Our robotics laboratory studies how a legged machine can copy captured human motion, balance and fall. We need a small two-legged humanoid research robot that our own staff can build, repair and alter. It walks, squats and gestures untethered on an indoor floor, in dry air at room temperature. It will fall often, so broken pieces must be cheap to replace singly and free of long lead times. It needs no hands and carries no payload.

The robot hangs from the two hooks of our gantry between runs and during risky ones. Our cameras track four 16 mm balls on M3 studs, two at the front of the torso and two at the rear. A person beside it and a person with a radio must each be able to cut power to all joints, while the computer keeps logging.

This is a middle-priced research machine. Money should go into the joints before appearance or tooling.

| Need | Target or limit |
|---|---|
| Robots a year | 3 |
| Standing height | 0.75 to 0.95 m |
| Mass, ready to run | at most 18 kg |
| Driven axes, shared among legs, arms and neck | 20 |
| Peak torque, each leg joint | 34 N m |
| Peak torque, each arm and neck joint | 4.8 N m |
| Leg joint speed, unloaded | at least 15 rad/s |
| Thigh lift forward / knee fold | at least 90° / 110° |
| Running time at 180 W mean draw | 1 h |
| Pull on either lifting point alone | 700 N |
| Backward fall with battery held | 25 g |
| Battery change | by hand, without tools |

**Design reasoning**

**What a squat and a landing ask of the knee**

At the 18 kg limit the robot weighs 177 N. I take a thigh of 148 mm and a shin of 166 mm, which with the foot and torso give a standing height of 844 mm. With the knee folded to 110°, it stands 128 mm off the line from hip to ankle. A squat on both legs then needs 177/2 × 0.128 = 11.3 N m at each knee, and on one leg 22.6 N m. The 34 N m peak supports 34/0.128 = 266 N on one bent leg, 1.5 times the weight.

The hip roll axis lies 114 mm from the midline, so a one-leg stand asks for about 177 × 0.114 = 20 N m there. The drive therefore needs a high short peak, and every kilogram saved helps the steady squat.

**Spending twenty axes**

Six axes in each leg, three in each arm and two in the neck would make twenty. That buys ankle roll but loses the arm's twist, which gestures need, and puts another drive at each foot. I choose five in each leg (hip yaw, roll and pitch, knee, ankle), four in each arm (shoulder pitch and roll, twist, elbow) and two in the neck. The foot must then roll on its own sole, and sideways balance falls to the hips.

**Leg drives that give way on landing**

A high-ratio gear would make the motor small, but rotor inertia felt at the joint rises with the square of the ratio. At 100:1 the same rotor feels 123 times heavier than at 9:1, and a landing would hammer the teeth. I buy ten equal brushless drives with a 9:1 planetary gear, encoder and driver inside. Each is 92 mm across, 44 mm long and 605 g, with 34 N m peak, 20 rad/s and an estimated 11 N m without end. At a robot mass of 16.2 kg the two-leg squat needs 10.2 N m, too close to an estimate: the continuous torque must be measured first.

Knee and ankle drives could sit at the hip and pull through rods or belts. That adds bearings and adjustment to each leg. Placed at their joints, the two add 0.605 × (0.148² + 0.314²) = 0.073 kg m² about the hip, which 34 N m accelerates at 466 rad/s². I accept that and keep the joints direct.

**Packing three axes into the hip**

The yaw drives sit in the pelvis with their output ends turned outward by 20°. Upright ones would bring each roll axis 20 mm nearer the midline and take 40 mm from the gap between the legs. The roll drive lies behind the leg in a bracket, and a hip link leads round to the pitch drive in the thigh. An arch in the bracket leaves the thigh room to lift 100°.

The encoders read the rotors, so a joint's position is unknown at switch-on. Stops 3° beyond the ranges of hip yaw and roll give a reference for homing. Hip pitch and ankle have no such stops, and without a reference there the robot can't walk. Each of these joints therefore has a pair of holes that line up at 0° and take a loose steel pin, 4 mm across and 50 mm long. Play in the holes lets the joint sit at most 0.3 mm out over 38 mm, or 0.45°. Each time the drives are switched on, on the gantry, the one pin goes into the four joints in turn while the controller stores their rotors' angles. It comes off before they get torque, and the controller gives none until the person confirms that the pin is out.

**Links for three robots a year**

Milled aluminium links would be stiffer, but curved cups and hollow thighs need many set-ups. At three robots a year I sinter most links and covers in PA12 nylon, with no tooling and any broken piece reprinted alone. The long links lie on their sides in the powder, so that layers run along the load.

Nylon creeps under a screw head. Each M4 that joins nylon to a leg drive therefore clamps a brass sleeve melted into the link. Six screws at 2.2 kN on a 40 mm circle hold 6 × 2200 × 0.15 × 0.020 = 40 N m by metal friction, above the 34 N m peak if tightening scatter leaves each screw 1.9 kN, which is to be checked. At that peak each output sleeve presses the nylon with 283 N over 6 × 5.2 mm, or 9 MPa.

The thin arm pieces and the foot's frame are metal. Arm plates, elbow carriers and forks are laser-cut from 2 mm 5052 aluminium, and the last two are bent. The ankle plate and foot truss are milled from 6061-T6.

**A foot without ankle roll**

The sole is moulded urethane foam, 37 mm wide, 160 mm long and rounded across. It is bonded to a 15 mm wide truss. Standing on the toe tip needs 159 N × 0.110 m = 17.5 N m at the ankle, half the peak. A wide flat sole would stand better at rest but land on an edge whenever the leg leans.

**Arms and neck**

Leg drives here would add 440 g at each joint. Ten 165 g servos with 4.8 N m peak at 24 V do instead. With the arm held out, the twist and elbow servos lie at most 0.167 m from the shoulder roll axis, so they need less than 2 × 0.172 × 9.81 × 0.167 = 0.6 N m. That leaves 1.0 N m of the estimated 1.6 N m continuous torque for the plates and the forearm. Shoulder roll, elbow and neck pitch have an idler opposite the horn, so a fork holds them from both sides.

**Battery, gantry and stop**

A 22.2 V, 9 Ah pack holds 200 Wh, or 1.1 h at 180 W. It slides into a cradle low in the torso. Its door hooks behind a ribbed sill and closes with two thumb screws. At 25 g the 1.15 kg pack pushes on it with 282 N.

Eyes screwed into printed nylon would pry their threads out. A 6 mm stainless plate runs round the neck from eye to eye, and four M5 bolts hold it to the torso. A 700 N pull on one eye puts 700 × 144/112 = 900 N on the nearer pair, about two thirds of it on the front bolt.

The stop button and the radio's contact lie in series. Either drops a relay and a transistor switch ahead of all drives, while the computer has its own feed. I order the radio receiver as a set with two hand units: a press on either, or the loss of either's signal, must open its contact.

**Leads across moving joints**

Each leg has two fused chains: yaw with roll, and pitch with knee and ankle. Drives pass power and data on, so no leg joint is crossed by more than two bundles. The free loop is 275 mm between the pelvis and the roll drive, and 180 mm behind the knee. Six leg drives at their 22 A peak draw 132 A. The pack gives that for 2 s, but the 30 A time-lag main fuse (8700 A²s) opens after 8700/132² = 0.5 s. The controller holds the number to six and such peaks to 0.3 s.

**Building and repairing it**

The yaw drives go into the pelvis first, then each leg from the hip down. The leg leads are tied while the pelvis is open and pass up as the torso body goes on. Boards, cradle, deck, arms and head follow, and the covers close last. The shin leaves the knee plate by four screws, without disturbing the knee drive.

**Check against the brief**

- Robots a year: the processes suit three; only the sole needs a mould. Cost: not costed. Broken pieces: printed ones are remade singly; prices and lead times of bought, metal and moulded ones are to be quoted.
- Height: met, 844 mm.
- Mass: met on the parts estimate, 16.2 kg.
- Axes: met, 20.
- Leg torque: the drives give 34 N m; the nylon links are to be tested at that peak.
- Arm and neck torque: the servos give 4.8 N m at 24 V, but only about 4.8 × 22.2/24 = 4.4 N m on the pack, a miss: they need a 24 V supply or a stronger type. Their mountings are to be tested.
- Leg speed: met by the drive rating, 20 rad/s at 24 V, or about 18.5 rad/s at the pack's 22.2 V; 15 rad/s needs 18 V, so the pack's cut-off must lie above that.
- Thigh lift and knee fold: met, 100° and 125°. With a straight hip the knee reaches 119°.
- Running time: 1.1 h by calculation, if the pack gives its whole charge; 1 h takes 90%. Its usable charge and the mean draw are to be tested.
- Lifting pull: to be tested, chiefly where the nuts bear in the nylon roof.
- Backward fall: to be tested, after a sum for the door's bending.
- Markers: met, four places.
- Both stops: a button and a radio receiver are fitted, and two hand units come with the receiver; the cut-off is to be tested from the button and from each unit.
- Battery change: met, two thumb screws and a pull ring.

The weak spots are my own trades. The single-sided nylon legs are soft: I estimate 22 mm of movement at the sole under 80 N sideways, still to be measured; if balance suffers, thigh and hip link need deeper sections. A one-leg stand exceeds the hip roll drive's continuous torque, so its time is limited. Even walking, with each hip loaded about half the time, takes 159 × 0.114/√2 = 13 N m r.m.s. against an estimated 11 N m, so the roll drives need cooling or a higher rating. There are no brakes, so a stop makes the robot collapse unless the gantry holds it. It could land on a foot or fold a knee on a hand, so the person beside it carries the second hand unit, to cut power from outside its fall. Once the drives have torque, on the gantry or off it, hands touch only the hooks and the stop button. The arms can strike the head and pelvis, so the controller refuses any pose that brings them within 10 mm of either; limp after a stop, they can still strike, so head and pelvis need padding, which isn't in the model yet. The homing pin and the hand units are loose and aren't drawn.

design.py (build123d, millimetres) builds the pieces and their assembly, and ends with product, the parts list, where each made piece names the folder of its shop programs. Its other words: bodies: what moves as one, the first standing still; joins: how the copies of a body hold; joints: a tree, each at 0 in the pose drawn; stops: copies that meet at the end of a range; couples: gears, screws, belts and cables; order: each copy with the way it comes from, and how far; show: about six seconds of the product at work; yearly: how many are made in a year; spec: the ratings, loads, sizes and flows of such a product; drives: what moves each axis; tools: tool points with their payload; balances: it walks, flies, swims or balances; harnesses: wires and cables with their ends, holds and runs, cut to length. Part 1 of 3:

FILE: design.py
"""Research humanoid, 0.84 m and 20 axes: printed links between ten quasi-direct leg drives and ten servos.

Handed pieces are drawn for the left side: x outward, y backward, z up, the origin on the link's own axis.
"""
import math
from collections import defaultdict
from functools import cache

from build123d import *


# ---- Skeleton
YAW_X, YAW_Z, YAW_TILT = 62, 52, 20  # output face of a hip yaw drive, and the lean of its axis
ROLL_X, ROLL_Y, ROLL_DROP = 32, 64, 63  # output face of the roll drive, in the hip bracket
PITCH_IN, PITCH_DROP = 7, 21  # output face of the hip pitch drive, from the roll axis
THIGH, SHIN, ANKLE_HEIGHT, FOOT_IN = 148, 166, 86, 12
SHOULDER_X, SHOULDER_Y, SHOULDER_Z, SHOULDER_TILT = 113, -24, 292, 30
YOKE_OUT, YOKE_DROP = 40, 4
UPPER_ARM, ELBOW = 115, 52  # roll axis to twist horn, twist horn to elbow
FOREARM, FOREARM_BEND, FOREARM_TWIST = 196, 34, 33
NECK_Z = 324

TORSO_AT, TORSO_LEAN = (-2, -45, 384), (4, -4.3, -9.4)
STANCE = {"hip yaw": (31, 7.5), "hip roll": (8, 13.5), "hip pitch": (-4.5, 41), "knee": (34.5, 54), "ankle": (31.1, 15.5),
          "shoulder pitch": (-41, -18.5), "shoulder roll": (63, 41), "arm twist": (9, -14.5), "elbow": (14, 85.5),
          "neck pitch": (-3.5,), "neck yaw": (-7.5,)}
# The controller must also keep limbs apart: with a straight hip the knee folds only to 119, and the arms can reach head and pelvis.
RANGE = {"hip yaw": (-35, 35), "hip roll": (-20, 35), "hip pitch": (-35, 100), "knee": (0, 125), "ankle": (-50, 50),
         "shoulder pitch": (-150, 150), "shoulder roll": (0, 120), "arm twist": (-90, 90), "elbow": (0, 120),
         "neck pitch": (-25, 25), "neck yaw": (-70, 70)}
OVERRUN = 3  # stops stand this far past the ranges of hip yaw, hip roll and neck pitch; the hips are homed against theirs

# ---- Screws: clearance hole, counterbore, head diameter, key; heat-set inserts are 1 larger than their thread
THREAD = {2.5: (2.9, 5.2, 4.5, 2), 3: (3.4, 6.4, 5.5, 2.5), 4: (4.5, 7.8, 7, 3), 5: (5.5, 9.5, 8.5, 4)}
PITCH = {2.5: 0.45, 3: 0.5, 4: 0.7, 5: 0.8, 6: 1}
INSERT_LENGTH = {2.5: 5, 3: 6, 4: 8}
LIMITER_BORE, LIMITER_D, LIMITER_HEAD, LIMITER_RIM = 4.3, 6, 9.5, 0.8  # headed sleeve round each screw of a leg drive
HORN_LIMITER_D = 4  # plain sleeve round each screw between a shoulder yoke and a servo's horn
PLAY, SEAM, LEAD_IN = 0.3, 0.3, 0.6  # printed pocket on its size, gap between panels, chamfer at a mouth
SPIGOT_D, SPIGOT_L, SPIGOT_ROOM = 12, 4, 1.6  # spigots at waist and knee, and their room where they don't locate
COARSE_HOLE = {3: 3.6, 4: 4.8}  # ISO 273 coarse, for the widely spaced screws of back cover and waist
BRIDGE = 4  # height of a printed bridge for a cable tie

# ---- Leg drive (Unitree A1 class): z along the axis, the output face at 0, the sockets toward +y
DRIVE_D, DRIVE_L, COVER_L = 92, 44, 9
NOSE_D, NOSE_L, CASE_CIRCLE = 68, 8.5, 80
FLANGE_D, FLANGE_CIRCLE, PILOT_D, PILOT_L = 54, 40, 20, 2
SUN_D, RING_D = 6, 48  # pitch circles of 12 and 96 teeth, module 0.5
DRIVE_RATIO, PLANET_R = 1 + RING_D / SUN_D, (SUN_D + RING_D) / 4
SOCKET_FLOOR, SOCKET_Z = -37.6, -40.5
POWER_X, POWER_MOUTH, SIGNAL_X, SIGNAL_MOUTH, SOCKET_BACK = 5.5, 34, 14, 28, 20
SERVICE_AT = (0, -21)
LINK_GAP = 1  # between a link and the next one, along their drive

# ---- Servo (Dynamixel XH540): z along the axis, 0 in the middle of the case, the long end toward -y
SERVO_W, SERVO_T, SERVO_TOP, SERVO_END = 33.5, 44, 13.75, 44.75
SERVO_SIDE, SERVO_FACE = SERVO_W / 2, SERVO_T / 2
HORN_D, HORN_FACE, HORN_T, HORN_CIRCLE, HUB_D = 26, 24.5, 5, 22, 10
SIDE_ROWS, HOLE_Z, END_X = (4, 36), 12, 10  # M2.5 holes in the sides and ends of the case, to be checked on the bought servo
FACE_HOLES = [(11, -29), (-11, -29)]
PORT_X, PORT_Y = 8, -27  # JST EH sockets in the back of the case

# ---- Legs
RING_R, RING_W = 50, 31  # ring round a drive
DISC_R, PLATE_R = 47, 40  # plates on the outputs of the hip, and of knee and ankle
LOBE_R, LOBE_BAND, TURNTABLE = 51, 16, 8
CUP_SEAT, CUP_END = 28, ROLL_Y + DRIVE_L + 5  # the cup's rim lands before the roll drive does
YAW_POST, YAW_LUG, YAW_STOP_R, YAW_STOP_H = (83, 97), 14, 61, 10  # angles of the post and width of the lugs that it meets
ROLL_POST, ROLL_LUG, ROLL_STOP_R, NECK_R = (-58, -37), 24, 44, 32  # likewise; radius of the hip link's neck
ROLL_LUG_TIP, ROLL_LUG_L, ROLL_LUG_ROOT = 20, 20, 3  # the roll lugs' angle at the tip, length along the axis and fillet under the stop face
HIP_ARCH = [(-36, -2), (-36, -42), (-24, -42), (-17, -29), (-6.5, -17.5), (6, -9.5), (12, -9.5), (22, -14), (36, -26),
            (50, -35), (55, -35), (55, -2)]
HIP_SWELL = [(0, 10), (NECK_R, 10), (31.5, 26), (28, 46), (18, 68), (7, 82), (0, 82)]  # stiffens the hip link from the roll flange to its hub
THIGH_FRONT, THIGH_BACK, THIGH_INNER, THIGH_OUTER = -55, 30, -38, 9
SHIN_FRONT, SHIN_BACK, SHIN_INNER = -53, 8, -32
LINK_PLATE, KNEE_PLATE, ANKLE_PLATE = 12, 14, 8
SHIN_BOLTS = [(-25, -63), (-32, -81)]
KNEE_SCREWS = [(-39, -48), (-5, -84)]
FOOT_BOLTS = [(-24, -57), (24, -57)]
HOME_PIN, HOME_DEPTH = 4, 6  # a loose pin sets hip pitch and ankle at 0 for homing, and comes off before the drives get torque
PITCH_HOME, ANKLE_HOME = (-33, -19), (0, -38)  # its places (y, z) from the two axes, between the screws of the drives' cases
PAD_W, PAD_L, PAD_T, PAD_HOLE = 30, 37, 5, 11
KNEE_PIN, ANKLE_PIN, PIN_L = 6, 3, 3
GUARD_T, ANKLE_SOCKETS = 9, 62
TRUSS_W, TRUSS_BASE, TRUSS_TOE, TRUSS_HEEL = 15, -74, -74, 38
SOLE_MID = 10 - ANKLE_HEIGHT  # its widest line, where the mould parts
SOLE_CROWN, SOLE_TREAD = [(1, 0), (0.97, 1.3), (1.1, 0.95)], [(1, 0), (0.97, 0.9), (0.8, 1.15)]  # control points of its section
SOLE = [(-110, 14.5, 8, 14), (-107.5, 17, 3.5, 20), (-102, 18, 0.7, 24), (-93, 18.5, 0, 26), (-80, 18.5, 0, 26), (-62, 18.5, 0, 24),
        (-40, 18, 0, 19), (-16, 18, 0, 17), (6, 18, 0, 17), (23, 18, 0, 18), (35, 18, 0, 19), (43, 17.5, 1, 18.5),
        (48, 16.5, 4, 16), (50, 14, 8, 12)]  # y, half width; underside and top above the floor

# ---- Arms and head
SHEET = 2
FORK_W, FORK_L = 28, 32
CARRIER_W, CARRIER_L, CARRIER_PLAY = 46, 23, 0.1
YOKE_W, YOKE_BASE, YOKE_GRIP = 60, 7, 4
STOP_T = 5
ELBOW_STOP = [(-16, 33.5), (-16, 28), (5, 15.5), (12, 11), (15.3, 3), (15.3, -2), (14.6, -6), (15, -11), (24, -6), (24, 24), (16, 28), (16, 33.5)]
PADDLE_W, PADDLE_T, PADDLE_FROM = 38, 18, 82
POWDER_D, POWDER_L = 8, 18  # way out of the hollow forearm
ARM_PLATE = [(16, 1), (-17, 1), (-17, -40), (-1, -108), (41, -108), (41, -76), (19, -16)]
ARM_WINDOWS = [[(4, -9), (-11, -9), (-8, -30)], [(11, -10), (18, -31), (-3, -31)], [(17, -42), (-10, -42), (-1, -71)],
               [(23, -43), (34, -73), (4, -73)], [(9, -84), (32, -84), (32, -97), (9, -97)]]
HEAD_LOW, HEAD_TOP, HEAD_WIDE, HEAD_NARROW = 25, 103, 81, 59
HEAD_FRONT, HEAD_BACK, HEAD_RAKE, HEAD_WALL = -53, 80, 3, 3
FACE_W, FACE_H, FACE_Z = 88, 27, 72
HEAD_SCREW_Y, HEAD_SCREW_Z = -37, 55

# ---- Torso
WALL, CHEST_Y, FRONT_SEAM = 4.5, -75, -44
BACK_Y, BACK_SEAM, BACK_WALL = 64, 28, 3.5
FENDER_Y, FENDER_T, FENDER_TOP = 78, 8, 282  # a rib at each side of the stop button lands first
DOOR_X, DOOR_LOW, DOOR_TOP, DOOR_WELL, TONGUE_X = 71, 127, 221, 26, (25, 47)
SILL_RIB, LINTEL_RIB, RIB_T = 7, 12, 4  # depths of the ribs below and above the battery door, and the upper ones' thickness
RAIL_X, RAIL_TOP, GUSSET_X, GUSSET_TOP = 54, 125, 72, 137  # they tie the rear waist screws to the side walls
WAIST_Z, SHELF_Z, BODY_TOP, DECK_TOP = 116, 246, 302, 314
FLOOR_Z, BIB_X, MOUNT_FRONT, MOUNT_BACK = WAIST_Z + 4, 66, -45, 25
TRUNK = [(80, 49, 82, 104, 84), (125, 59, 93, 98, 86), (170, 69, 104, 99, 90), (215, 79, 113, 107, 97),
         (260, 84, 117, 113, 101), (305, 84, 117, 113, 101)]  # z; half widths of chest, flank, side and back
TRUNK_SIDE = [(-75, 60), (BACK_Y, 60), (BACK_Y, 252), (26, BODY_TOP), (-55, BODY_TOP), (-75, 267)]
TRUNK_FRONT = [(-130, 60), (130, 60), (130, 246), (97, BODY_TOP + 1), (-97, BODY_TOP + 1), (-130, 246)]
DECK = [(32, -55), (97, -36), (97, -10), (66, 9), (32, 24)]
DECK_STEP, DECK_LEDGE = 2, 4  # its wings are stepped at the front
DECK_HOLES, EYE_BOLTS, NUT_Z = [(70, -24), (30, 7)], [(56, -33), (56, -5)], 293
EYE_X, EYE_TURN, EYE_THREAD, EYE_STUD = 88, (82, -40), 6, 13
EYE_PLATE, EYE_OUTLINE = 6, [(31, -52), (38, -48.5), (95, -32), (95, -14), (64, 6), (32, 16)]
EYE_WINDOW = [(27, -45), (43, -38), (43, -7), (27, -3)]
MARKER_D, MARKER_AT, BAR_SCREW, BAR_T = 16, (81, 278), (93, 266), 8
BATTERY_W, BATTERY_D, BATTERY_H, BATTERY_Y, BATTERY_Z = 136, 60, 58, -3, 128
BATTERY_PLAY, LINER, CUSHION, CUSHION_X = 1.1, (12, 30, 1.5), (16, 50, 5), 56
ROOF_END, GRIP_X, KEY_X, KEY_FROM = 26, 15, (5, 13), 19
TRAY_Y, TRAY_T, TRAY_W, TRAY_TOP, TRAY_ROWS, POST = -12, 3, 143, 241, (131, 234), 7
BOARD_T, BOARD_RIM = 1.6, 4
POWER_BOARD, POWER_Z, POWER_NOTCH = (148, 68), 207, (62, 20.5)  # its upper corners pass the tray's lugs
LOGIC_BOARD, LOGIC_Z = (100, 46), 148
COMPUTER, COMPUTER_AT = (87, 52, 36), (16, 216)
RADIO, RADIO_AT = (24, 36, 12), (-46, 216)
IMU, IMU_Y = (26, 24, 11), -48

ADD, CUT, KEEP = Mode.ADD, Mode.SUBTRACT, Mode.INTERSECT
BOTH = (1, -1)


# ---- Features that many pieces share

def across(axis, at):
    """The sketch plane square to an axis: (y, z) for "x", (x, z) for "y", (x, y) for "z"; or a given plane, offset."""
    if isinstance(axis, Plane):
        return axis.offset(at)
    return {"x": Plane.YZ.offset(at), "y": Plane.XZ.offset(-at), "z": Plane.XY.offset(at)}[axis]


def pull(sketch, axis, length, mode):
    extrude(sketch, length, dir=(0, 1, 0) if axis == "y" else across(axis, 0).z_dir, mode=mode)


def prism(axis, points, start, end, mode=ADD, radius=0):
    """A polygon with rounded corners, extruded along an axis."""
    with BuildSketch(across(axis, start)) as outline:
        Polygon(*points)
        if radius:
            fillet(outline.vertices(), radius)
    pull(outline.sketch, axis, end - start, mode)


def discs(axis, centres, diameter, start, end, mode=ADD):
    with BuildSketch(across(axis, start)) as outline:
        with Locations(*centres):
            Circle(diameter / 2)
    pull(outline.sketch, axis, end - start, mode)


def oblong(u0, u1, v0, v1):
    return [(u0, v0), (u1, v0), (u1, v1), (u0, v1)]


def block(x0, x1, y0, y1, z0, z1, mode=ADD):
    prism("z", oblong(x0, x1, y0, y1), z0, z1, mode)


def turned(profile, places=(Plane.XY,), mode=ADD):
    """A profile of (radius, height), revolved about the normal of each place."""
    with BuildSketch(Plane.XZ) as outline:
        Polygon(*profile)
    solid = revolve(outline.sketch, Axis.Z, mode=Mode.PRIVATE)
    add([place.location * solid for place in places], mode=mode)


def pads(places, diameter, low, high, mode=ADD):
    turned(oblong(0, diameter / 2, low, high), places, mode)


def screw_holes(seats, size, grip, sunk=0):
    """Clearance holes under screw heads, with a counterbore above them."""
    hole, bore = THREAD[size][0] / 2, THREAD[size][1] / 2
    head = [(hole, 0), (bore, 0), (bore, sunk), (0, sunk)] if sunk else [(hole, 0.1), (0, 0.1)]
    turned([(0, -grip - 0.1), (hole, -grip - 0.1), *head], seats, CUT)


def limiter_holes(seats, grip, sunk):
    """Seats of the sleeves that take the screws' preload off the nylon and pass the torque into it by their flanks."""
    hole, bore = LIMITER_D / 2, (LIMITER_HEAD + PLAY) / 2
    turned([(0, -grip - 0.1), (hole, -grip - 0.1), (hole, -LIMITER_RIM), (bore, -LIMITER_RIM), (bore, sunk), (0, sunk)], seats, CUT)


def insert_holes(seats, size, grip):
    pads(seats, size + 1, -grip - INSERT_LENGTH[size] - 1.5, -grip + 0.1, CUT)


def spigot_sockets(pilot, far, others, low, high, spigot=SPIGOT_D):
    """A round socket locates the piece, a slot that points at it clocks it, and the other sockets stand clear of their spigots."""
    pads([pilot], spigot + PLAY, low, high, CUT)
    with BuildSketch(seat(far.origin, far.z_dir, far.origin - pilot.origin).offset(low)) as slot:
        SlotOverall(spigot + SPIGOT_ROOM, spigot + PLAY)
    extrude(slot.sketch, high - low, mode=CUT)
    for place in others:
        pads([place], spigot + SPIGOT_ROOM, low, high, CUT)


def open_well(place, outward, bore, low, high):
    """Opens the side of a screw's well where it runs out through a sloping skin, so that its lip is blunt."""
    with BuildSketch(seat(place.origin, place.z_dir, outward).offset(low)) as slot:
        SlotCenterPoint((bore, 0), (0, 0), bore)
    extrude(slot.sketch, high - low, mode=CUT)


def tie_bridges(*places):
    """Bridges for cable ties; the bundle lies along each place's x."""
    for place in places:
        prism(place, oblong(-4, 4, -2, 2), -1, BRIDGE)
        prism(place, oblong(-2, 2, -2, 2), 0, BRIDGE - 2, CUT)


def seat(at, out, along=None):
    return Plane(at, x_dir=along, z_dir=out)


def within(frame, seats):
    return [Plane(frame.location * s.location) for s in seats]


def ring_of(diameter, angles):
    return [(diameter / 2 * math.cos(math.radians(a)), diameter / 2 * math.sin(math.radians(a))) for a in angles]


def sector(axis, inner, outer, angles, start, end, mode=ADD):
    """Part of a ring between two radii and two angles, extruded along an axis."""
    with BuildSketch(across(axis, start)) as outline:
        Circle(outer)
        Circle(inner, mode=CUT)
        Polygon((0, 0), *ring_of(4 * outer, (angles[0], sum(angles) / 2, angles[1])), mode=KEEP)
    pull(outline.sketch, axis, end - start, mode)


def flipped(place, side):
    """A place of the left side, for either side."""
    o, x, z = place.origin, place.x_dir, place.z_dir
    return Plane((side * o.X, o.Y, o.Z), x_dir=(x.X, side * x.Y, side * x.Z), z_dir=(side * z.X, z.Y, z.Z))


def paired(seats):
    return [flipped(s, side) for s in seats for side in (BOTH if abs(s.origin.X) > 0.01 else (1,))]


def whole(half):
    """A symmetric outline from its half."""
    return half + [(-u, v) for u, v in reversed(half)]


def inset(points, by):
    """An anticlockwise polygon, moved inward."""
    corners = [Vector(p) for p in points]
    normals = [Vector(0, 0, 1).cross(b - a).normalized() for a, b in zip(corners, corners[1:] + corners[:1])]
    return [tuple(c + (m + n) * (by / (1 + m.dot(n))))[:2] for c, m, n in zip(corners, normals[-1:] + normals, normals)]


def other_hand(piece):
    with BuildPart() as part:
        add(mirror(piece, Plane.YZ, mode=Mode.PRIVATE))
    return part.part


# ---- Screw patterns of the drives and servos; a seat is the face under a screw's head

SIX = range(0, 360, 60)
HORN_HOLES = [22.5 + 45 * k for k in range(8)]


def case_seats(drive, grip=4):
    return within(drive, [seat((x, y, grip - NOSE_L), (0, 0, 1)) for x, y in ring_of(CASE_CIRCLE, SIX)])


def flange_seats(drive, grip):
    return within(drive, [seat((x, y, grip), (0, 0, 1)) for x, y in ring_of(FLANGE_CIRCLE, SIX)])


def cover_seats(grip):
    return [seat((x, y, -DRIVE_L - grip), (0, 0, -1)) for x, y in ring_of(CASE_CIRCLE, SIX)]


def horn_seats(servo, grip):
    return within(servo, [seat((x, y, HORN_FACE + grip), (0, 0, 1)) for x, y in ring_of(HORN_CIRCLE, (22.5, 157.5, 202.5, 337.5))])


def hinge_seats(servo, grip):
    """Four screws in the half of the horn toward +y, and four in the idler."""
    return within(servo, [seat((x, y, s * (HORN_FACE + grip)), (0, 0, s)) for s in BOTH for x, y in ring_of(HORN_CIRCLE, HORN_HOLES[:4])])


def side_seats(servo, grip, sides=BOTH, rows=SIDE_ROWS, heights=(HOLE_Z, -HOLE_Z)):
    return within(servo, [seat((s * (SERVO_SIDE + grip), -row, z), (s, 0, 0)) for s in sides for row in rows for z in heights])


def end_seats(servo, grip):
    return within(servo, [seat((s * END_X, -SERVO_END - grip, t * HOLE_Z), (0, -1, 0)) for s in BOTH for t in BOTH])


def top_seats(servo, grip, sides=BOTH):
    return within(servo, [seat((s * END_X, SERVO_TOP + grip, t * HOLE_Z), (0, 1, 0)) for s in sides for t in BOTH])


def face_seats(servo, grip):
    return within(servo, [seat((x, y, SERVO_FACE + grip), (0, 0, 1)) for x, y in FACE_HOLES])


def drive_pocket(drive, mouth, beyond):
    """Seat of a drive's housing: pilot bore for its nose, shoulder, pocket with lead-ins, six screw holes."""
    nose, barrel = (NOSE_D + PLAY) / 2, (DRIVE_D + 2 * PLAY) / 2
    turned([(0, 0.1), (nose, 0.1), (nose, LEAD_IN - NOSE_L), (nose + LEAD_IN, -NOSE_L), (barrel, -NOSE_L), (barrel, LEAD_IN - mouth),
            (barrel + LEAD_IN, -mouth), (barrel + LEAD_IN, -beyond), (0, -beyond)], [drive], CUT)
    limiter_holes(case_seats(drive), 4, NOSE_L - 3.9)


def flange_boss(drive, grip, sunk):
    """Boss and pilot on a drive's output, with six screw holes."""
    pilot = (PILOT_D - PLAY) / 2
    turned([(0, -PILOT_L), (pilot - LEAD_IN, -PILOT_L), (pilot, LEAD_IN - PILOT_L), (pilot, 0), (FLANGE_D / 2, 0),
            (FLANGE_D / 2, LINK_GAP + 1), (0, LINK_GAP + 1)], [drive])
    limiter_holes(flange_seats(drive, grip), grip, sunk)


# ---- Where the drives, servos, screws and ties sit in each link

LOBE = Plane(Pos(YAW_X, 0, YAW_Z) * Rot(0, -YAW_TILT, 0))
YAW_FLANGE = seat((0, 0, 0), (0, 0, -1), (1, 0, 0))
YAW_DRIVE, = within(LOBE, [YAW_FLANGE])
ROLL_DRIVE = Plane(Pos(ROLL_X, ROLL_Y, -ROLL_DROP) * Rot(90, 0, 165))
ROLL_FLANGE = seat((0, ROLL_Y, 0), (0, -1, 0), (1, 0, 0))
ROLL_WELLS, WELL_DEPTH = [s for s in flange_seats(ROLL_FLANGE, 6) if s.origin.X > 0], 74  # the screws under the swelling
WELL_LIP = 42  # from this height their wells are open to the side
HUB = seat((-PITCH_IN, 0, -PITCH_DROP), (1, 0, 0), (0, 0, 1))
LEG_FLANGE = seat((0, 0, 0), (1, 0, 0), (0, 1, 0))
PITCH_DRIVE = seat((0, 0, 0), (1, 0, 0), (0, -1, 0))
KNEE_DRIVE = seat((0, 0, -THIGH), (1, 0, 0), (0, 1, 0))
ANKLE_DRIVE = Plane(Pos(0, 0, -SHIN) * LEG_FLANGE.location * Rot(0, 0, ANKLE_SOCKETS))
THIGH_PAD = seat((-15, THIGH_FRONT, -125), (0, -1, 0), (1, 0, 0))
SHIN_PAD = seat((-14.5, SHIN_FRONT, -22), (0, -1, 0), (-1, 0, 0))
ANKLE_PAD = seat((-10, -47.5, -127), (0, -2, 1), (1, 0, 0))
PAD_SEAT, ANKLE_PAD_SEAT = seat((0, PAD_HOLE, 2), (0, 0, 1)), seat((0, 3, 2), (0, 0, 1))
SHIN_SEATS, KNEE_SEATS = ([seat((LINK_GAP + 8, y, z), (1, 0, 0)) for y, z in spots] for spots in (SHIN_BOLTS, KNEE_SCREWS))
SPIGOT_TOP = 4.4  # below those seats
FOOT_SEATS = [seat((ANKLE_PLATE, y, z), (1, 0, 0)) for y, z in FOOT_BOLTS]

SHOULDER = Pos(SHOULDER_X, SHOULDER_Y, SHOULDER_Z)
TILTED_SERVO = Rot(0, 90 - SHOULDER_TILT, 0) * Rot(0, 0, 180) * Pos(0, 0, -HORN_FACE)
PITCH_SERVO = Plane(SHOULDER * TILTED_SERVO)
YOKE_HORN = Plane(Pos(-YOKE_OUT, 0, YOKE_DROP) * TILTED_SERVO * Rot(0, 0, 90))
YOKE_HINGE = seat((0, 0, 0), (0, -1, 0), (0, 0, 1))
YOKE_PITCH_SEATS, YOKE_ROLL_SEATS = horn_seats(YOKE_HORN, YOKE_GRIP), hinge_seats(YOKE_HINGE, YOKE_GRIP)
ROLL_SERVO = seat((0, 0, 0), (0, -1, 0), (1, 0, 0))
TWIST_SERVO = seat((0, 0, HORN_FACE - UPPER_ARM), (0, 0, -1), (1, 0, 0))
TWIST_HORN = seat((0, 0, HORN_FACE), (0, 0, -1), (1, 0, 0))
ELBOW_SERVO = seat((0, 0, -ELBOW), (1, 0, 0), (0, -1, 0))
CARRIER_SEATS = side_seats(ELBOW_SERVO, SHEET + CARRIER_PLAY, rows=SIDE_ROWS[1:])
FORK_HINGE = seat((0, 0, 0), (1, 0, 0), (0, -1, 0))
FORK_HORN = Plane.XY.offset(-FORK_L - HORN_FACE)
NECK_SERVO = seat((0, SHOULDER_Y, NECK_Z), (1, 0, 0), (0, 1, 0))
HEAD_SERVO = seat((0, 0, FORK_L + HORN_FACE), (0, 0, -1), (1, 0, 0))
HEAD_SLOPE = (HEAD_WIDE - HEAD_NARROW) / (HEAD_TOP - HEAD_LOW)
HEAD_SEATS = paired([seat((HEAD_WIDE - HEAD_SLOPE * (HEAD_SCREW_Z - HEAD_LOW), HEAD_SCREW_Y, HEAD_SCREW_Z), (1, 0, HEAD_SLOPE)).offset(-2.5),
                     seat((12, HEAD_BACK - 3.5, HEAD_SCREW_Z), (0, 1, 0))])


def trunk_row(z):
    low, high = next(pair for pair in zip(TRUNK, TRUNK[1:]) if z <= pair[1][0])
    return [a + (b - a) * (z - low[0]) / (high[0] - low[0]) for a, b in zip(low, high)]


def flank_point(z, share):
    _, chest, flank, _, _ = trunk_row(z)
    return Vector(chest + (flank - chest) * share, CHEST_Y + (FRONT_SEAM - CHEST_Y) * share, z)


def flank_seat(z, share):
    at = flank_point(z, share)
    return seat(at, (flank_point(z, 1) - at).cross(flank_point(z + 5, share) - flank_point(z - 5, share)))


def slope_seat(edge, x, z):
    """A place on one of the sloping faces of the trunk's side view."""
    (y0, z0), (y1, z1) = TRUNK_SIDE[edge:edge + 2]
    return seat((x, y0 + (y1 - y0) * (z - z0) / (z1 - z0), z), (0, z1 - z0, y0 - y1), (1, 0, 0))


def upright_seats(place, spots, grip):
    return within(place, [seat((x, y, grip), (0, 0, 1)) for x, y in spots])


CHEST_SEATS = paired([s.offset(-3) for s in [
    flank_seat(239, 0.3), *(flank_seat(z, 0.72) for z in (206, 175, 155, 124)), seat((56, CHEST_Y, 240), (0, -1, 0)),
    slope_seat(4, 56, 275), slope_seat(4, 36, 290), slope_seat(4, 0, 290)]])
APRON_SEATS = paired([seat((x, CHEST_Y + 3, z), (0, -1, 0)) for x, z in ((0, 91.5), (40, 98.5))])
BACK_SEATS = paired([seat((x, BACK_SEAM + 4, z), (0, 1, 0)) for x, z in ((84, 146), (87, 189), (94, 232))])
WAIST_SEATS = paired([seat((x, y, WAIST_Z), (0, 0, 1)) for x, y in ((62, -52), (69, 49))])
DECK_SEATS = paired([seat((x, y, DECK_TOP - 3), (0, 0, 1)) for x, y in DECK_HOLES])
EYE_SEATS = paired([seat((x, y, BODY_TOP + EYE_PLATE), (0, 0, 1)) for x, y in EYE_BOLTS])
DOOR_SEATS = paired([seat((31, BACK_Y - 9, DOOR_TOP - 18), (0, 1, 0))])
TRAY_SEATS = paired([seat((67.5, TRAY_Y + TRAY_T, z), (0, 1, 0)) for z in TRAY_ROWS])
CRADLE_SEATS = paired([seat((45, y, FLOOR_Z + 2), (0, 0, 1)) for y in (34, 54)])
MARKER_SEAT, BAR_SEAT = (seat((x, MOUNT_FRONT - grip, z), (0, -1, 0)) for (x, z), grip in ((MARKER_AT, BAR_T), (BAR_SCREW, 6)))
LINER_SEATS = paired([seat((BATTERY_W / 2 + BATTERY_PLAY, 11, BATTERY_Z + BATTERY_H / 2), (-1, 0, 0), (0, 1, 0)),
                      seat((0, 11, BATTERY_Z + BATTERY_H + BATTERY_PLAY), (0, 0, -1), (0, 1, 0))])
CUSHION_SEATS = paired([seat((CUSHION_X, BACK_Y - BACK_WALL, BATTERY_Z + BATTERY_H / 2), (0, -1, 0), (1, 0, 0))])
REAR_MARKERS = paired([slope_seat(2, 57, 295)])
MOUNT_SEATS = end_seats(PITCH_SERVO, 4) + side_seats(PITCH_SERVO, 4, (1,), heights=(-HOLE_Z,))
POWER_PLACE, LOGIC_PLACE = (seat((0, TRAY_Y - POST, z), (0, -1, 0), (1, 0, 0)) for z in (POWER_Z, LOGIC_Z))
COMPUTER_PLACE, RADIO_PLACE = (seat((x, TRAY_Y + TRAY_T, z), (0, 1, 0), (-1, 0, 0)) for x, z in (COMPUTER_AT, RADIO_AT))
IMU_PLACE = seat((0, IMU_Y, FLOOR_Z), (0, 0, 1), (1, 0, 0))
POWER_OUTLINE = whole([(POWER_BOARD[0] / 2, -POWER_BOARD[1] / 2), (POWER_BOARD[0] / 2, POWER_NOTCH[1]), POWER_NOTCH, (POWER_NOTCH[0], POWER_BOARD[1] / 2)])
LOGIC_OUTLINE = whole([(LOGIC_BOARD[0] / 2, -LOGIC_BOARD[1] / 2), (LOGIC_BOARD[0] / 2, LOGIC_BOARD[1] / 2)])
POWER_HOLES, LOGIC_HOLES = whole([(46, -30), (56, 30)]), inset(LOGIC_OUTLINE, BOARD_RIM)
COMPUTER_HOLES = [(s * 29, t * 21) for s in BOTH for t in BOTH]
RADIO_HOLES, IMU_HOLES = [(0, 21), (0, -21)], [(17, 0), (-17, 0)]
BOARD_SEATS = upright_seats(POWER_PLACE, POWER_HOLES, BOARD_T) + upright_seats(LOGIC_PLACE, LOGIC_HOLES, BOARD_T)
UNIT_SEATS = upright_seats(COMPUTER_PLACE, COMPUTER_HOLES, 2) + upright_seats(RADIO_PLACE, RADIO_HOLES, 2)
IMU_SEATS = upright_seats(IMU_PLACE, IMU_HOLES, 2)
STOP_PLACE = seat((0, BACK_Y - 9, 264), (0, 1, 0), (1, 0, 0))  # it faces backward, below the head's sweep
START_PLACE, SWITCH_PLACE = slope_seat(2, -36, 278), slope_seat(2, 36, 276)
BATTERY_SOCKET = (-52, BATTERY_Y + BATTERY_D - 14, BATTERY_Z + BATTERY_H)

SILL_TIE, PELVIS_TIE = within(LOBE, [seat((0, 54, 41), (0, 0, 1), (0, 1, 0)), seat((-34, -47, 37), (0, 0, 1), (-2, 1, 0))])
HIP_TIE = seat((ROLL_X + RING_R, ROLL_Y + 4, -34), (1, 0, 0), (0, -1, -1))
ROLL_TIE, = within(ROLL_DRIVE, [seat((18, 56, -34), (0, 0, -1), (-1, 0, 0))])
THIGH_TIE = seat((THIGH_OUTER, -28, -70), (1, 0, 0), (0, 1, -1))
HAM_TIE = seat((-14, THIGH_BACK, -92), (0, 1, 0), (0, 0, -1))
SHIN_TIES = [seat((SHIN_INNER, 1, -88), (-1, 0, 0), (0, -1, -1)), seat((SHIN_INNER, -28, -111), (-1, 0, 0), (0, -3, -2))]
TRAY_TIE = seat((60, TRAY_Y, 146), (0, -1, 0), (0, 0, -1))
ARM_TIE = seat((78, MOUNT_BACK, 256), (0, 1, 0), (1, 0, 0))
LUG_TIE = seat((88, TRAY_Y - 4.5, TRAY_ROWS[1] - 5), (0, 0, -1), (0, 1, 0))
USB_TIE = seat((69, TRAY_Y, 166), (0, -1, 0), (0, 0, -1))
HEAD_TIE = seat((-46, HEAD_SCREW_Y + 5, 52), (0, 1, 0), (0, 0, 1))


# ---- Torso

@cache
def trunk(depth):
    """The torso's skin, or what lies that deep under it."""
    with BuildPart() as part:
        for z, chest, flank, side, back in TRUNK:
            ahead = (chest - (flank - chest) * 5 / (FRONT_SEAM - CHEST_Y), CHEST_Y - 5)
            with BuildSketch(Plane.XY.offset(z)):
                Polygon(*inset(whole([ahead, (flank, FRONT_SEAM), (side, 0), (back, 40), (back - 12, BACK_Y + 5)]), depth))
        loft()
        prism("x", inset(TRUNK_SIDE, depth), -140, 140, KEEP)
    return part.part


@cache
def chest_zone(grow=0):
    """The room that the chest panel takes, seen from the front: a curved hem, and a bib between the corner pockets."""
    with BuildPart() as part:
        with BuildSketch(across("y", FRONT_SEAM - 1 + grow)):
            with BuildLine():
                ThreePointArc((-55, 101 - grow), (0, 87 - grow), (55, 101 - grow))
                Polyline(*whole([(55, 101 - grow), (125, 115 - grow), (125, SHELF_Z), (BIB_X, SHELF_Z), (BIB_X, BODY_TOP - SEAM)]))
            make_face()
        extrude(amount=40)
    return part.part


def make_pelvis():
    hem = Plane((0, 0, 85), x_dir=(4, 0, 1), z_dir=(-1, 0, 4))
    waist = [(-8, CHEST_Y + 1), (53, CHEST_Y + 1), (89, FRONT_SEAM), (100, 0), (85, 40), (75, BACK_Y), (-8, BACK_Y)]
    with BuildPart() as part:
        with BuildSketch(LOBE.offset(LOBE_BAND)) as lobe:
            with BuildLine():
                rim = ring_of(2 * LOBE_R, (-125, -50, 0, 40, 125))
                for a, b in zip(rim, rim[1:]):
                    RadiusArc(a, b, -LOBE_R)
                Polyline(rim[-1], (-78, 22), (-78, -22), rim[0])
            make_face()
        with BuildSketch(hem) as belly:
            Polygon(*[(x / hem.x_dir.X, y) for x, y in waist])
        loft(ruled=True)
        extrude(lobe.sketch, LOBE_BAND, dir=-LOBE.z_dir)
        extrude(belly.sketch, 40, dir=(0, 0, 1))
        with BuildPart(mode=CUT):  # rebate for the chest panel's hem
            add(chest_zone(SEAM))
            add(trunk(5), mode=CUT)
        prism(LOBE, [(-80, -31), (-22, -60), (11, -60), (12, -40), (18, 40), (0, 48), (-80, 38)], 37, 100, CUT, 3)
        drive_pocket(YAW_DRIVE, 37, 100)
        prism(LOBE, oblong(-7, 7, 40, 70), 41, 54, CUT)  # the leg harness leaves here
        tie_bridges(SILL_TIE, PELVIS_TIE)
        low, high = YAW_POST[0] + RANGE["hip yaw"][0] - OVERRUN, YAW_POST[1] + RANGE["hip yaw"][1] + OVERRUN
        for lug in ((low - YAW_LUG, low), (high, high + YAW_LUG)):  # stops of the hip yaw
            sector(LOBE, LOBE_R - 2, YAW_STOP_R, lug, 0, YAW_STOP_H + 2)
        sector(LOBE, LOBE_R + 0.2, YAW_STOP_R + 2, (low, high), -1, YAW_STOP_H + 1, CUT)
        for x in (8, 16, 24):  # air for the yaw drives comes in here and leaves through the body's floor
            prism("y", oblong(x - 2, x + 2, 84, 108), 36, BACK_Y + 1, CUT, 1.9)
        prism("y", [(0, 42), (8, 41), (22, 34), (130, 34), (130, WAIST_Z), (0, WAIST_Z)], -80, 80, KEEP)
        mirror(about=Plane.YZ)
        prism("x", [(-24, 30), (10, 30), (-3, 54), (-17, 80), (-44, 80), (-24, 48)], -9.5, 9.5, CUT)  # the roll drives' loops leave here
        prism("x", [(-15, 54), (-3, 54), (-17, 80), (-30, 80)], -16, 16, CUT)  # their way is open to both drives' pockets
        insert_holes(APRON_SEATS, 3, 2)
        spigot_sockets(WAIST_SEATS[0], WAIST_SEATS[3], WAIST_SEATS[1:3], -SPIGOT_L, 0)  # for the body
        insert_holes(WAIST_SEATS, 4, SPIGOT_L)
        pads(CRADLE_SEATS, 9 + SPIGOT_ROOM, -12, 0, CUT)
    return part.part


def make_torso_body():
    with BuildPart() as part:
        add(trunk(0))
        block(0, 130, FRONT_SEAM - 1 + SEAM, BACK_SEAM, WAIST_Z, BODY_TOP + 1, KEEP)
        with BuildPart(mode=CUT):  # the side wall is thin between its two ribs
            add(trunk(WALL))
            block(-1, 130, FRONT_SEAM + 8, BACK_SEAM - 9, FLOOR_Z, SHELF_Z - 4, KEEP)
        with BuildPart():  # rail and bars behind the chest panel
            add(trunk(5.5))
            prism("y", [(0, 234), (88, 234), (66, FLOOR_Z), (66, WAIST_Z), (130, WAIST_Z), (130, SHELF_Z), (BIB_X, SHELF_Z),
                        (BIB_X, BODY_TOP), (0, BODY_TOP), (0, 268), (50, 268), (50, SHELF_Z), (0, SHELF_Z)], -80, FRONT_SEAM + 1, KEEP)
        with BuildPart(mode=CUT):
            add(trunk(14))
            prism("y", [(-1, FLOOR_Z), (130, FLOOR_Z), (130, SHELF_Z - 4), (BIB_X - 4, SHELF_Z - 4), (BIB_X - 4, 310), (-1, 310)], -80, 80, KEEP)
        block(-1, 52, FRONT_SEAM + 2, BACK_SEAM + 1, 250, BODY_TOP - 3, CUT)
        prism("x", [(BACK_Y, SHELF_Z), *TRUNK_SIDE[2:4], (20, BODY_TOP), (20, SHELF_Z)], 0, BIB_X)  # upper back
        with BuildPart(mode=CUT):
            prism("x", [(BACK_Y - 3, SHELF_Z - 1), *inset(TRUNK_SIDE, 3)[2:4], (19, BODY_TOP - 3), (19, SHELF_Z - 1)], -1, BIB_X - 4)
            prism("x", oblong(MOUNT_BACK + 1, BACK_Y, SHELF_Z - 2, FENDER_TOP), BIB_X - FENDER_T, BIB_X, CUT)
        prism("x", [(50, SHELF_Z), (FENDER_Y - 6, SHELF_Z), (FENDER_Y, SHELF_Z + 6), (FENDER_Y, FENDER_TOP - 6), (FENDER_Y - 6, FENDER_TOP),
                    (36, FENDER_TOP)], BIB_X - FENDER_T, BIB_X)
        block(47, BIB_X, FRONT_SEAM, 6, NUT_Z - 9, BODY_TOP)  # holds the nuts of the eye plate's bolts
        prism("z", [(0, -68), (54, -68), (82, -42), (84, 26), (80, 40), (72, 60), (0, 60)], WAIST_Z, FLOOR_Z)  # floor
        with BuildPart():  # rail and gusset from the side wall to the rear waist screw
            prism("x", oblong(-4, 60, WAIST_Z, RAIL_TOP), RAIL_X, 95)
            prism("x", [(-4, WAIST_Z), (60, WAIST_Z), (60, RAIL_TOP), (BACK_SEAM + 6, GUSSET_TOP), (14, GUSSET_TOP), (-4, RAIL_TOP)], GUSSET_X, 95)
            prism("z", [(0, -4), (94, -4), (88, 26), (84, 26), (80, 40), (72, 60), (0, 60)], WAIST_Z, GUSSET_TOP, KEEP)
        prism("z", [(25, -62), (53, -62), (53, -43), (72, -40), (72, -12), (25, -12)], WAIST_Z - 1, FLOOR_Z + 1, CUT, 3)
        with BuildPart():  # lugs for the tray
            for z in TRAY_ROWS:
                block(63, 120, TRAY_Y - 9, TRAY_Y, z - 5, z + 5)
            add(trunk(1), mode=KEEP)
        prism("y", TRUNK_FRONT, -80, 80, KEEP)
        block(BIB_X, 130, MOUNT_BACK, 80, SHELF_Z, 310, CUT)
        prism("y", [(BIB_X, SHELF_Z), (114, SHELF_Z), (114, 272), (97, BODY_TOP), (BIB_X, BODY_TOP)], MOUNT_FRONT, FRONT_SEAM + 1)
        prism("y", [(BIB_X, SHELF_Z), (103, SHELF_Z), (115, 273), (98, BODY_TOP), (BIB_X, BODY_TOP)], MOUNT_BACK - 8, MOUNT_BACK)
        prism(PITCH_SERVO, oblong(-SERVO_SIDE - PLAY, SERVO_SIDE, -SERVO_END, SERVO_TOP + PLAY), -52, 40, CUT)
        for window in ([(82, 298), (92, 298), (90, 290)], [(95, 293), (101, 283), (93, 286)], [(102, 281), (110, 267), (99, 279)]):
            prism("y", window, MOUNT_FRONT - 1, MOUNT_FRONT + 4, CUT, 0.8)
        screw_holes(MOUNT_SEATS, 2.5, 4, 20)
        insert_holes([MARKER_SEAT], 3, BAR_T)
        insert_holes([BAR_SEAT], 3, 6)
        prism("x", oblong(MOUNT_BACK + 1, 42, 250, 264), 50, BIB_X + 1, CUT, 4)  # the arm's lead leaves here
        discs("z", [(EYE_X, SHOULDER_Y)], EYE_THREAD + 2, DECK_TOP - EYE_STUD - 1, BODY_TOP, CUT)
        for x, y in EYE_BOLTS:  # the nuts slide in from the middle
            block(40, x + 5, y - 4 - PLAY / 2, y + 4 + PLAY / 2, NUT_Z - 6.6, NUT_Z, CUT)
        tie_bridges(ARM_TIE, LUG_TIE)
        mirror(about=Plane.YZ)
        prism("z", oblong(-46, 28, -47, 12), BODY_TOP - 30, BODY_TOP + 1, CUT, 2)  # the neck's cup hangs through here
        pads(CHEST_SEATS, 9, -11, -2)
        pads(CRADLE_SEATS + IMU_SEATS, 9, -11, -2)
        insert_holes(CHEST_SEATS + CRADLE_SEATS + IMU_SEATS, 3, 2)
        pads(REAR_MARKERS, 9, -15, -1)
        insert_holes(REAR_MARKERS, 3, 0)
        screw_holes(REAR_MARKERS, 3, 16)
        insert_holes(BACK_SEATS, 3, 4)
        insert_holes(TRAY_SEATS, 3, TRAY_T)
        screw_holes(EYE_SEATS, 5, 26)
        spigot = SPIGOT_D / 2
        turned([(0, -SPIGOT_L), (spigot - LEAD_IN, -SPIGOT_L), (spigot, LEAD_IN - SPIGOT_L), (spigot, 0), (spigot + 1, 0), (spigot + 1, 4), (0, 4)],
               WAIST_SEATS)
        screw_holes(WAIST_SEATS, 4, SPIGOT_L, GUSSET_TOP - WAIST_Z)
        pads(WAIST_SEATS, COARSE_HOLE[4], -SPIGOT_L, 0, CUT)
        with BuildPart():  # upright seat of the stop button
            pads([STOP_PLACE], 34, -16, 9)
            prism("x", [(0, SHELF_Z), (BACK_Y - 1, SHELF_Z), (BACK_Y - 1, 252), (STOP_PLACE.origin.Y, 262), (STOP_PLACE.origin.Y, BODY_TOP),
                        (0, BODY_TOP)], -20, 20, KEEP)
        pads([STOP_PLACE], 28, 0, 10, CUT)
        pads([STOP_PLACE], 28, -17, -3, CUT)
        pads([START_PLACE], 12 + PLAY, -5, 1, CUT)
        pads([STOP_PLACE], 16.2 + PLAY, -5, 1, CUT)  # 16 mm panel hole, IEC 60947-5-1
        prism(SWITCH_PLACE, oblong(-9.75, 9.75, -6.6, 6.6), -5, 1, CUT)
        prism(SWITCH_PLACE, oblong(-13, 13, -9, 9), -5, -2, CUT)  # the switch's barbs want a 2 mm panel
    return part.part


def make_chest_panel():
    with BuildPart() as part:
        add(trunk(0))
        add(trunk(WALL), mode=CUT)
        add(chest_zone(), mode=KEEP)
        block(-70, 70, -52, -40, 290, 310, CUT)
        for side in BOTH:  # a fine seam runs beside each crease
            seam = [(trunk_row(z)[1] - 2.5, z) for z in (90, 125, 170, 215, SHELF_Z + 1)]
            prism("y", [(side * x, z) for x, z in seam + [(x - 0.8, z) for x, z in reversed(seam)]][::side], CHEST_Y - 1, CHEST_Y + 0.5, CUT)
        pads(CHEST_SEATS + APRON_SEATS, 8.4, -2, 1)
        screw_holes(CHEST_SEATS + APRON_SEATS, 3, 2, 6)
    return part.part


def make_back_cover():
    with BuildPart() as part:
        add(trunk(0))
        with BuildPart(mode=CUT):
            add(trunk(BACK_WALL))
            pads(BACK_SEATS, 16, -5, 40, CUT)
            for z in (DOOR_TOP, SHELF_Z - SEAM - RIB_T):  # lintel and sill carry the door, and with it the battery in a backward fall
                block(-130, 130, BACK_Y - BACK_WALL - LINTEL_RIB, BACK_Y, z, z + RIB_T, CUT)
        prism("z", whole([(DOOR_X + 4, BACK_Y - 1), (DOOR_X + 4, BACK_Y), (DOOR_X - 3, BACK_Y + SILL_RIB)]), WAIST_Z, DOOR_LOW)
        block(-130, 130, BACK_SEAM, 80, WAIST_Z + SEAM, SHELF_Z - SEAM, KEEP)
        pads(BACK_SEATS, COARSE_HOLE[3], -5, 1, CUT)
        for place in BACK_SEATS:
            open_well(place, (place.origin.X, 0, 0), THREAD[3][1], 0, 40)
        with BuildSketch(across("y", BACK_Y)):  # air comes in low in the door and leaves behind the computer's fan
            with Locations((0, DOOR_TOP + 12)), GridLocations(50, 8, 3, 2):
                SlotOverall(24, 4)
        extrude(amount=BACK_WALL + 1, mode=CUT)
        prism("y", oblong(-DOOR_X, DOOR_X, DOOR_LOW, DOOR_TOP), BACK_SEAM, BACK_Y + 1, CUT, 3)
        for place in DOOR_SEATS:  # a bracket reaches behind each of the door's wells
            x, y, z = place.offset(-3).origin
            prism("x", [(y, z - 6), (y, DOOR_TOP), (BACK_Y - 1, DOOR_TOP), (BACK_Y - 1, SHELF_Z - SEAM),
                        (BACK_Y - BACK_WALL - LINTEL_RIB, SHELF_Z - SEAM), (y - 11, DOOR_TOP), (y - 11, z - 6)], x - 5, x + 5)
        insert_holes(DOOR_SEATS, 4, 3)
    return part.part


def make_battery_door():
    """Hooks behind the back cover's sill; two thumb screws free it, and with it the battery and its plug."""
    inner = BACK_Y - BACK_WALL
    with BuildPart() as part:
        prism("y", inset(oblong(-DOOR_X, DOOR_X, DOOR_LOW, DOOR_TOP), 0.5), inner, BACK_Y, radius=2.5)
        pads(DOOR_SEATS, DOOR_WELL + 4, -3, 8)
        pads(DOOR_SEATS, DOOR_WELL, 0, 10, CUT)
        screw_holes(DOOR_SEATS, 4, 3)
        for side in BOTH:
            prism("x", [(inner, DOOR_LOW + 12), (inner - 2.5, DOOR_LOW + 6), (inner - 2.5, DOOR_LOW - 4), (inner - 1, DOOR_LOW - 4),
                        (inner - 0.2, DOOR_LOW - 3), (inner - 0.2, DOOR_LOW + 0.5), (inner, DOOR_LOW + 0.5)], *sorted(side * x for x in TONGUE_X))
        with BuildSketch(across("y", BACK_Y)):
            with Locations((0, DOOR_LOW + 30)), GridLocations(44, 8, 2, 4):
                SlotOverall(38, 4)
            with Locations((0, DOOR_TOP - 18)), GridLocations(57, 8, 3, 4):
                SlotOverall(16, 4)
        extrude(amount=BACK_WALL, mode=CUT)
    return part.part


def make_shoulder_deck():
    floor = NECK_Z - SERVO_END
    with BuildPart() as part:
        prism("z", whole(DECK), BODY_TOP, DECK_TOP, radius=3)
        chamfer(part.edges().group_by(Axis.Z)[-1], 1)
        for side in BOTH:
            wing = [(x, y + shift) for shift, ends in ((-2, DECK[:2]), (DECK_STEP, DECK[1::-1])) for x, y in ends]
            prism("z", [(side * x, y) for x, y in wing][::side], DECK_TOP - DECK_LEDGE, DECK_TOP, CUT)
        with BuildPart(mode=CUT):  # bed of the eye plate
            prism("z", inset(whole(EYE_OUTLINE), -PLAY), BODY_TOP, BODY_TOP + EYE_PLATE, radius=4)
            prism("z", inset(whole(EYE_WINDOW), PLAY), BODY_TOP, BODY_TOP + EYE_PLATE, CUT, 4)
        prism("z", oblong(-25.5, 25.5, SHOULDER_Y - 20.5, SHOULDER_Y + 20.5), floor - 4, BODY_TOP, radius=2)
        prism(NECK_SERVO, oblong(-SERVO_SIDE - PLAY, SERVO_SIDE + PLAY, -SERVO_END, 0), -SERVO_FACE - PLAY, SERVO_FACE + PLAY, CUT)
        discs("x", [(SHOULDER_Y, NECK_Z)], 31, -30, 30, CUT)
        block(-30, -20, SHOULDER_Y - 13, SHOULDER_Y + 13, floor + 6, BODY_TOP + 3, CUT)  # window for the servo's plugs
        prism("z", oblong(-42, -21, SHOULDER_Y - 13, SHOULDER_Y + 13), BODY_TOP - 1, BODY_TOP + 3, CUT)
        prism("z", oblong(-42, -31, SHOULDER_Y - 2, SHOULDER_Y + 16), BODY_TOP - 1, DECK_TOP + 1, CUT, 4)
        screw_holes(end_seats(NECK_SERVO, 4), 2.5, 4)
        screw_holes(DECK_SEATS, 3, 3, 4)
        pads(EYE_SEATS, THREAD[5][1], -1, 7, CUT)
        for side in BOTH:
            prism(flipped(PITCH_SERVO, side), oblong(-SERVO_SIDE - PLAY, SERVO_SIDE + PLAY, -SERVO_END - 1, SERVO_TOP + 1), 0, 30, CUT)
            discs("z", [(side * EYE_X, SHOULDER_Y)], EYE_THREAD + 2 * PLAY, BODY_TOP, DECK_TOP, CUT)
    return part.part


def make_eye_plate():
    with BuildPart() as part:
        prism("z", whole(EYE_OUTLINE), 0, EYE_PLATE, radius=4)
        prism("z", whole(EYE_WINDOW), 0, EYE_PLATE, CUT, 4)
        discs("z", whole(EYE_BOLTS), THREAD[5][0], 0, EYE_PLATE, CUT)
        discs("z", whole(DECK_HOLES), 3, 0, EYE_PLATE, CUT)
        discs("z", whole([(EYE_X, SHOULDER_Y)]), EYE_THREAD, 0, EYE_PLATE, CUT)
    return part.part

@cache
def make_left_marker_bar():
    with BuildPart() as part:
        prism("y", [(BIB_X + 1, 298), (74, 298), (113, 258), (113, SHELF_Z + 2), (97, SHELF_Z + 2), (BIB_X + 1, 280)],
              MOUNT_FRONT - BAR_T, MOUNT_FRONT, radius=1.5)
        chamfer(part.edges().group_by(Axis.Y)[0], 0.8)
        screw_holes([MARKER_SEAT], 3, BAR_T)
        screw_holes([BAR_SEAT], 3, 6, 3)
    return part.part


def make_right_marker_bar():
    return other_hand(make_left_marker_bar())


def make_battery_cradle():
    half, top = BATTERY_W / 2 + BATTERY_PLAY, BATTERY_Z + BATTERY_H + BATTERY_PLAY
    with BuildPart() as part:
        prism("x", [(BATTERY_Y - 3, FLOOR_Z), (59, FLOOR_Z), (59, BATTERY_Z), (40, BATTERY_Z), (40, 150), (ROOF_END, top + 2.5),
                    (BATTERY_Y - 3, top + 2.5)], -half - 2.5, half + 2.5)
        block(-half, half, BATTERY_Y, 70, BATTERY_Z, top, CUT)
        prism("y", oblong(-54, 54, BATTERY_Z + 10, top - 10), -10, 0, CUT, 6)
        screw_holes(CRADLE_SEATS, 3, 2, BATTERY_Z - FLOOR_Z)
        block(KEY_X[0] - 1, KEY_X[1] + 1, KEY_FROM - 1, ROOF_END + 2, top, top + 3, CUT)
        block(-TONGUE_X[1] - 2, TONGUE_X[1] + 2, 55, 60, FLOOR_Z + 2, BATTERY_Z, CUT)
        for side in BOTH:
            block(*sorted((side * (RAIL_X - PLAY), side * 80)), -10, 60, FLOOR_Z, RAIL_TOP + PLAY, CUT)
    return part.part


def make_battery_grip():
    """Taped on the pack: a finger pulls it out by the ring, and the key lets it into the cradle one way only."""
    top, end = BATTERY_Z + BATTERY_H, BATTERY_Y + BATTERY_D - 3
    with BuildPart() as part:
        prism("z", oblong(-GRIP_X - 5, GRIP_X + 5, ROOF_END + 2, end), top, top + 3, radius=2)
        prism("x", [(KEY_FROM, top), (ROOF_END + 3, top), (ROOF_END + 3, top + 5), (KEY_FROM + 1, top + 5), (KEY_FROM, top + 4)], *KEY_X)
        prism("y", oblong(-GRIP_X, GRIP_X, top, top + 28), end - 5, end - 1, radius=3)
        discs("y", [(0, top + 14)], 20, end - 6, end, CUT)
    return part.part


def foam_strip(width, length, thickness):
    with BuildPart() as part:
        with BuildSketch():
            RectangleRounded(width, length, 2)
        extrude(amount=thickness)
    return part.part


def make_battery_cushion():
    """Stuck inside the battery door and squeezed by 30 %, it presses the battery into its cradle."""
    return foam_strip(*CUSHION)


def make_battery_liner():
    """Soft urethane foam, 40 kPa when squeezed by a quarter: the three take up the battery's play and press on it with 14 N each."""
    return foam_strip(*LINER)


def make_board_tray():
    with BuildPart() as part:
        prism("y", oblong(-TRAY_W / 2, TRAY_W / 2, RAIL_TOP + 1, TRAY_TOP), TRAY_Y, TRAY_Y + TRAY_T, radius=4)
        prism("y", oblong(-36, 36, 134, 164), TRAY_Y - 1, TRAY_Y + 4, CUT, 6)
        pads(BOARD_SEATS, 7.5, -BOARD_T - POST, -BOARD_T)
        pads(UNIT_SEATS, 7.5, -8.5, -3)
        insert_holes(BOARD_SEATS, 3, BOARD_T)
        insert_holes(UNIT_SEATS, 3, 2)
        screw_holes(TRAY_SEATS, 3, TRAY_T)
        tie_bridges(*paired([TRAY_TIE]), USB_TIE)
    return part.part


def bare_board(outline, holes):
    with BuildPart() as part:
        with BuildSketch():
            Polygon(*outline)
            with Locations(*holes):
                Circle(1.6, mode=CUT)
        extrude(amount=BOARD_T)
    return part.part


def make_power_board():
    return bare_board(POWER_OUTLINE, POWER_HOLES)


def make_interface_board():
    return bare_board(LOGIC_OUTLINE, LOGIC_HOLES)


# ---- Head

def head_form(depth):
    with BuildPart() as part:
        with BuildSketch(across("y", HEAD_BACK)) as front:
            Polygon(*inset(whole([(HEAD_WIDE + 10 * HEAD_SLOPE, HEAD_LOW - 10), (HEAD_NARROW, HEAD_TOP)]), depth))
            fillet(front.vertices().group_by(Axis.Y)[-1], 13 - depth)
        extrude(amount=HEAD_BACK - HEAD_FRONT)
        prism("x", inset([(HEAD_FRONT, HEAD_LOW - 11), (HEAD_BACK, HEAD_LOW - 11), (HEAD_BACK - HEAD_RAKE, HEAD_TOP + 1),
                          (HEAD_FRONT + HEAD_RAKE, HEAD_TOP + 1)], depth), -90, 90, KEEP)
    return part.part


def make_head_shell():
    face = seat((0, HEAD_FRONT + HEAD_RAKE * (FACE_Z - HEAD_LOW + 11) / (HEAD_TOP - HEAD_LOW + 12), FACE_Z),
                (0, HEAD_LOW - HEAD_TOP - 12, HEAD_RAKE), (1, 0, 0))
    with BuildPart() as part:
        add(head_form(0))
        ends = part.faces().sort_by(Axis.Y)
        chamfer([e for e in ends[0].edges() + ends[-1].edges() if e.center().Z > HEAD_LOW], 1.5)
        add(head_form(HEAD_WALL), mode=CUT)
        split(bisect_by=Plane.XY.offset(HEAD_LOW))
        prism(face, oblong(-FACE_W / 2 - 3, FACE_W / 2 + 3, -FACE_H / 2 - 3, FACE_H / 2 + 3), -4, -1, radius=6)
        with BuildSketch(face):  # the face panel stands in a bevelled groove
            RectangleRounded(FACE_W, FACE_H, 4)
        extrude(amount=-1.5, taper=35, mode=CUT)
        with BuildSketch(face.offset(-1.5)):
            RectangleRounded(FACE_W - 4, FACE_H - 3.5, 2.5)
        extrude(amount=1.5, taper=35)
        pads(HEAD_SEATS, 10, -2, 1)
        screw_holes(HEAD_SEATS, 3, 2, 5)
    return part.part


def make_head_carrier():
    low, high, wall = FORK_L + 7, FORK_L + 42, SERVO_SIDE + 4
    with BuildPart() as part:
        prism("z", oblong(-wall, wall, HEAD_SCREW_Y, SERVO_END + 4), low, high, radius=2)
        prism("y", whole([(wall, low), (65, HEAD_SCREW_Z - 10), (63, HEAD_SCREW_Z + 3), (wall, HEAD_SCREW_Z + 7)]), HEAD_SCREW_Y - 5, HEAD_SCREW_Y + 5)
        block(-17, 17, SERVO_END + 2, HEAD_BACK - 8, HEAD_SCREW_Z - 5, HEAD_SCREW_Z + 5)
        block(-SERVO_SIDE - PLAY, SERVO_SIDE, HEAD_SCREW_Y + 5, SERVO_END, low, high, CUT)
        pads(HEAD_SEATS, 9, -12, -2)
        insert_holes(HEAD_SEATS, 3, 2)
        screw_holes(side_seats(HEAD_SERVO, 4, (1,)) + end_seats(HEAD_SERVO, 4), 2.5, 4)
        tie_bridges(HEAD_TIE)
    return part.part


def make_neck_stop():
    """A saddle on the neck's servo; its two horns meet the back of the fork."""
    low = SERVO_TOP
    horn = [tuple(Vector(u, v).rotate(Axis.Z, -RANGE["neck pitch"][1] - OVERRUN))[:2]
            for u, v in ((FORK_W / 2 + 6, FORK_L), (FORK_W / 2, FORK_L), (FORK_W / 2, FORK_L - 4.5))]
    with BuildPart() as part:
        prism("x", whole([(horn[0][0] - 2, low), *horn]), -SERVO_FACE, SERVO_FACE)
        screw_holes(top_seats(Plane.YZ, 4), 2.5, 4, 1)
    return part.part
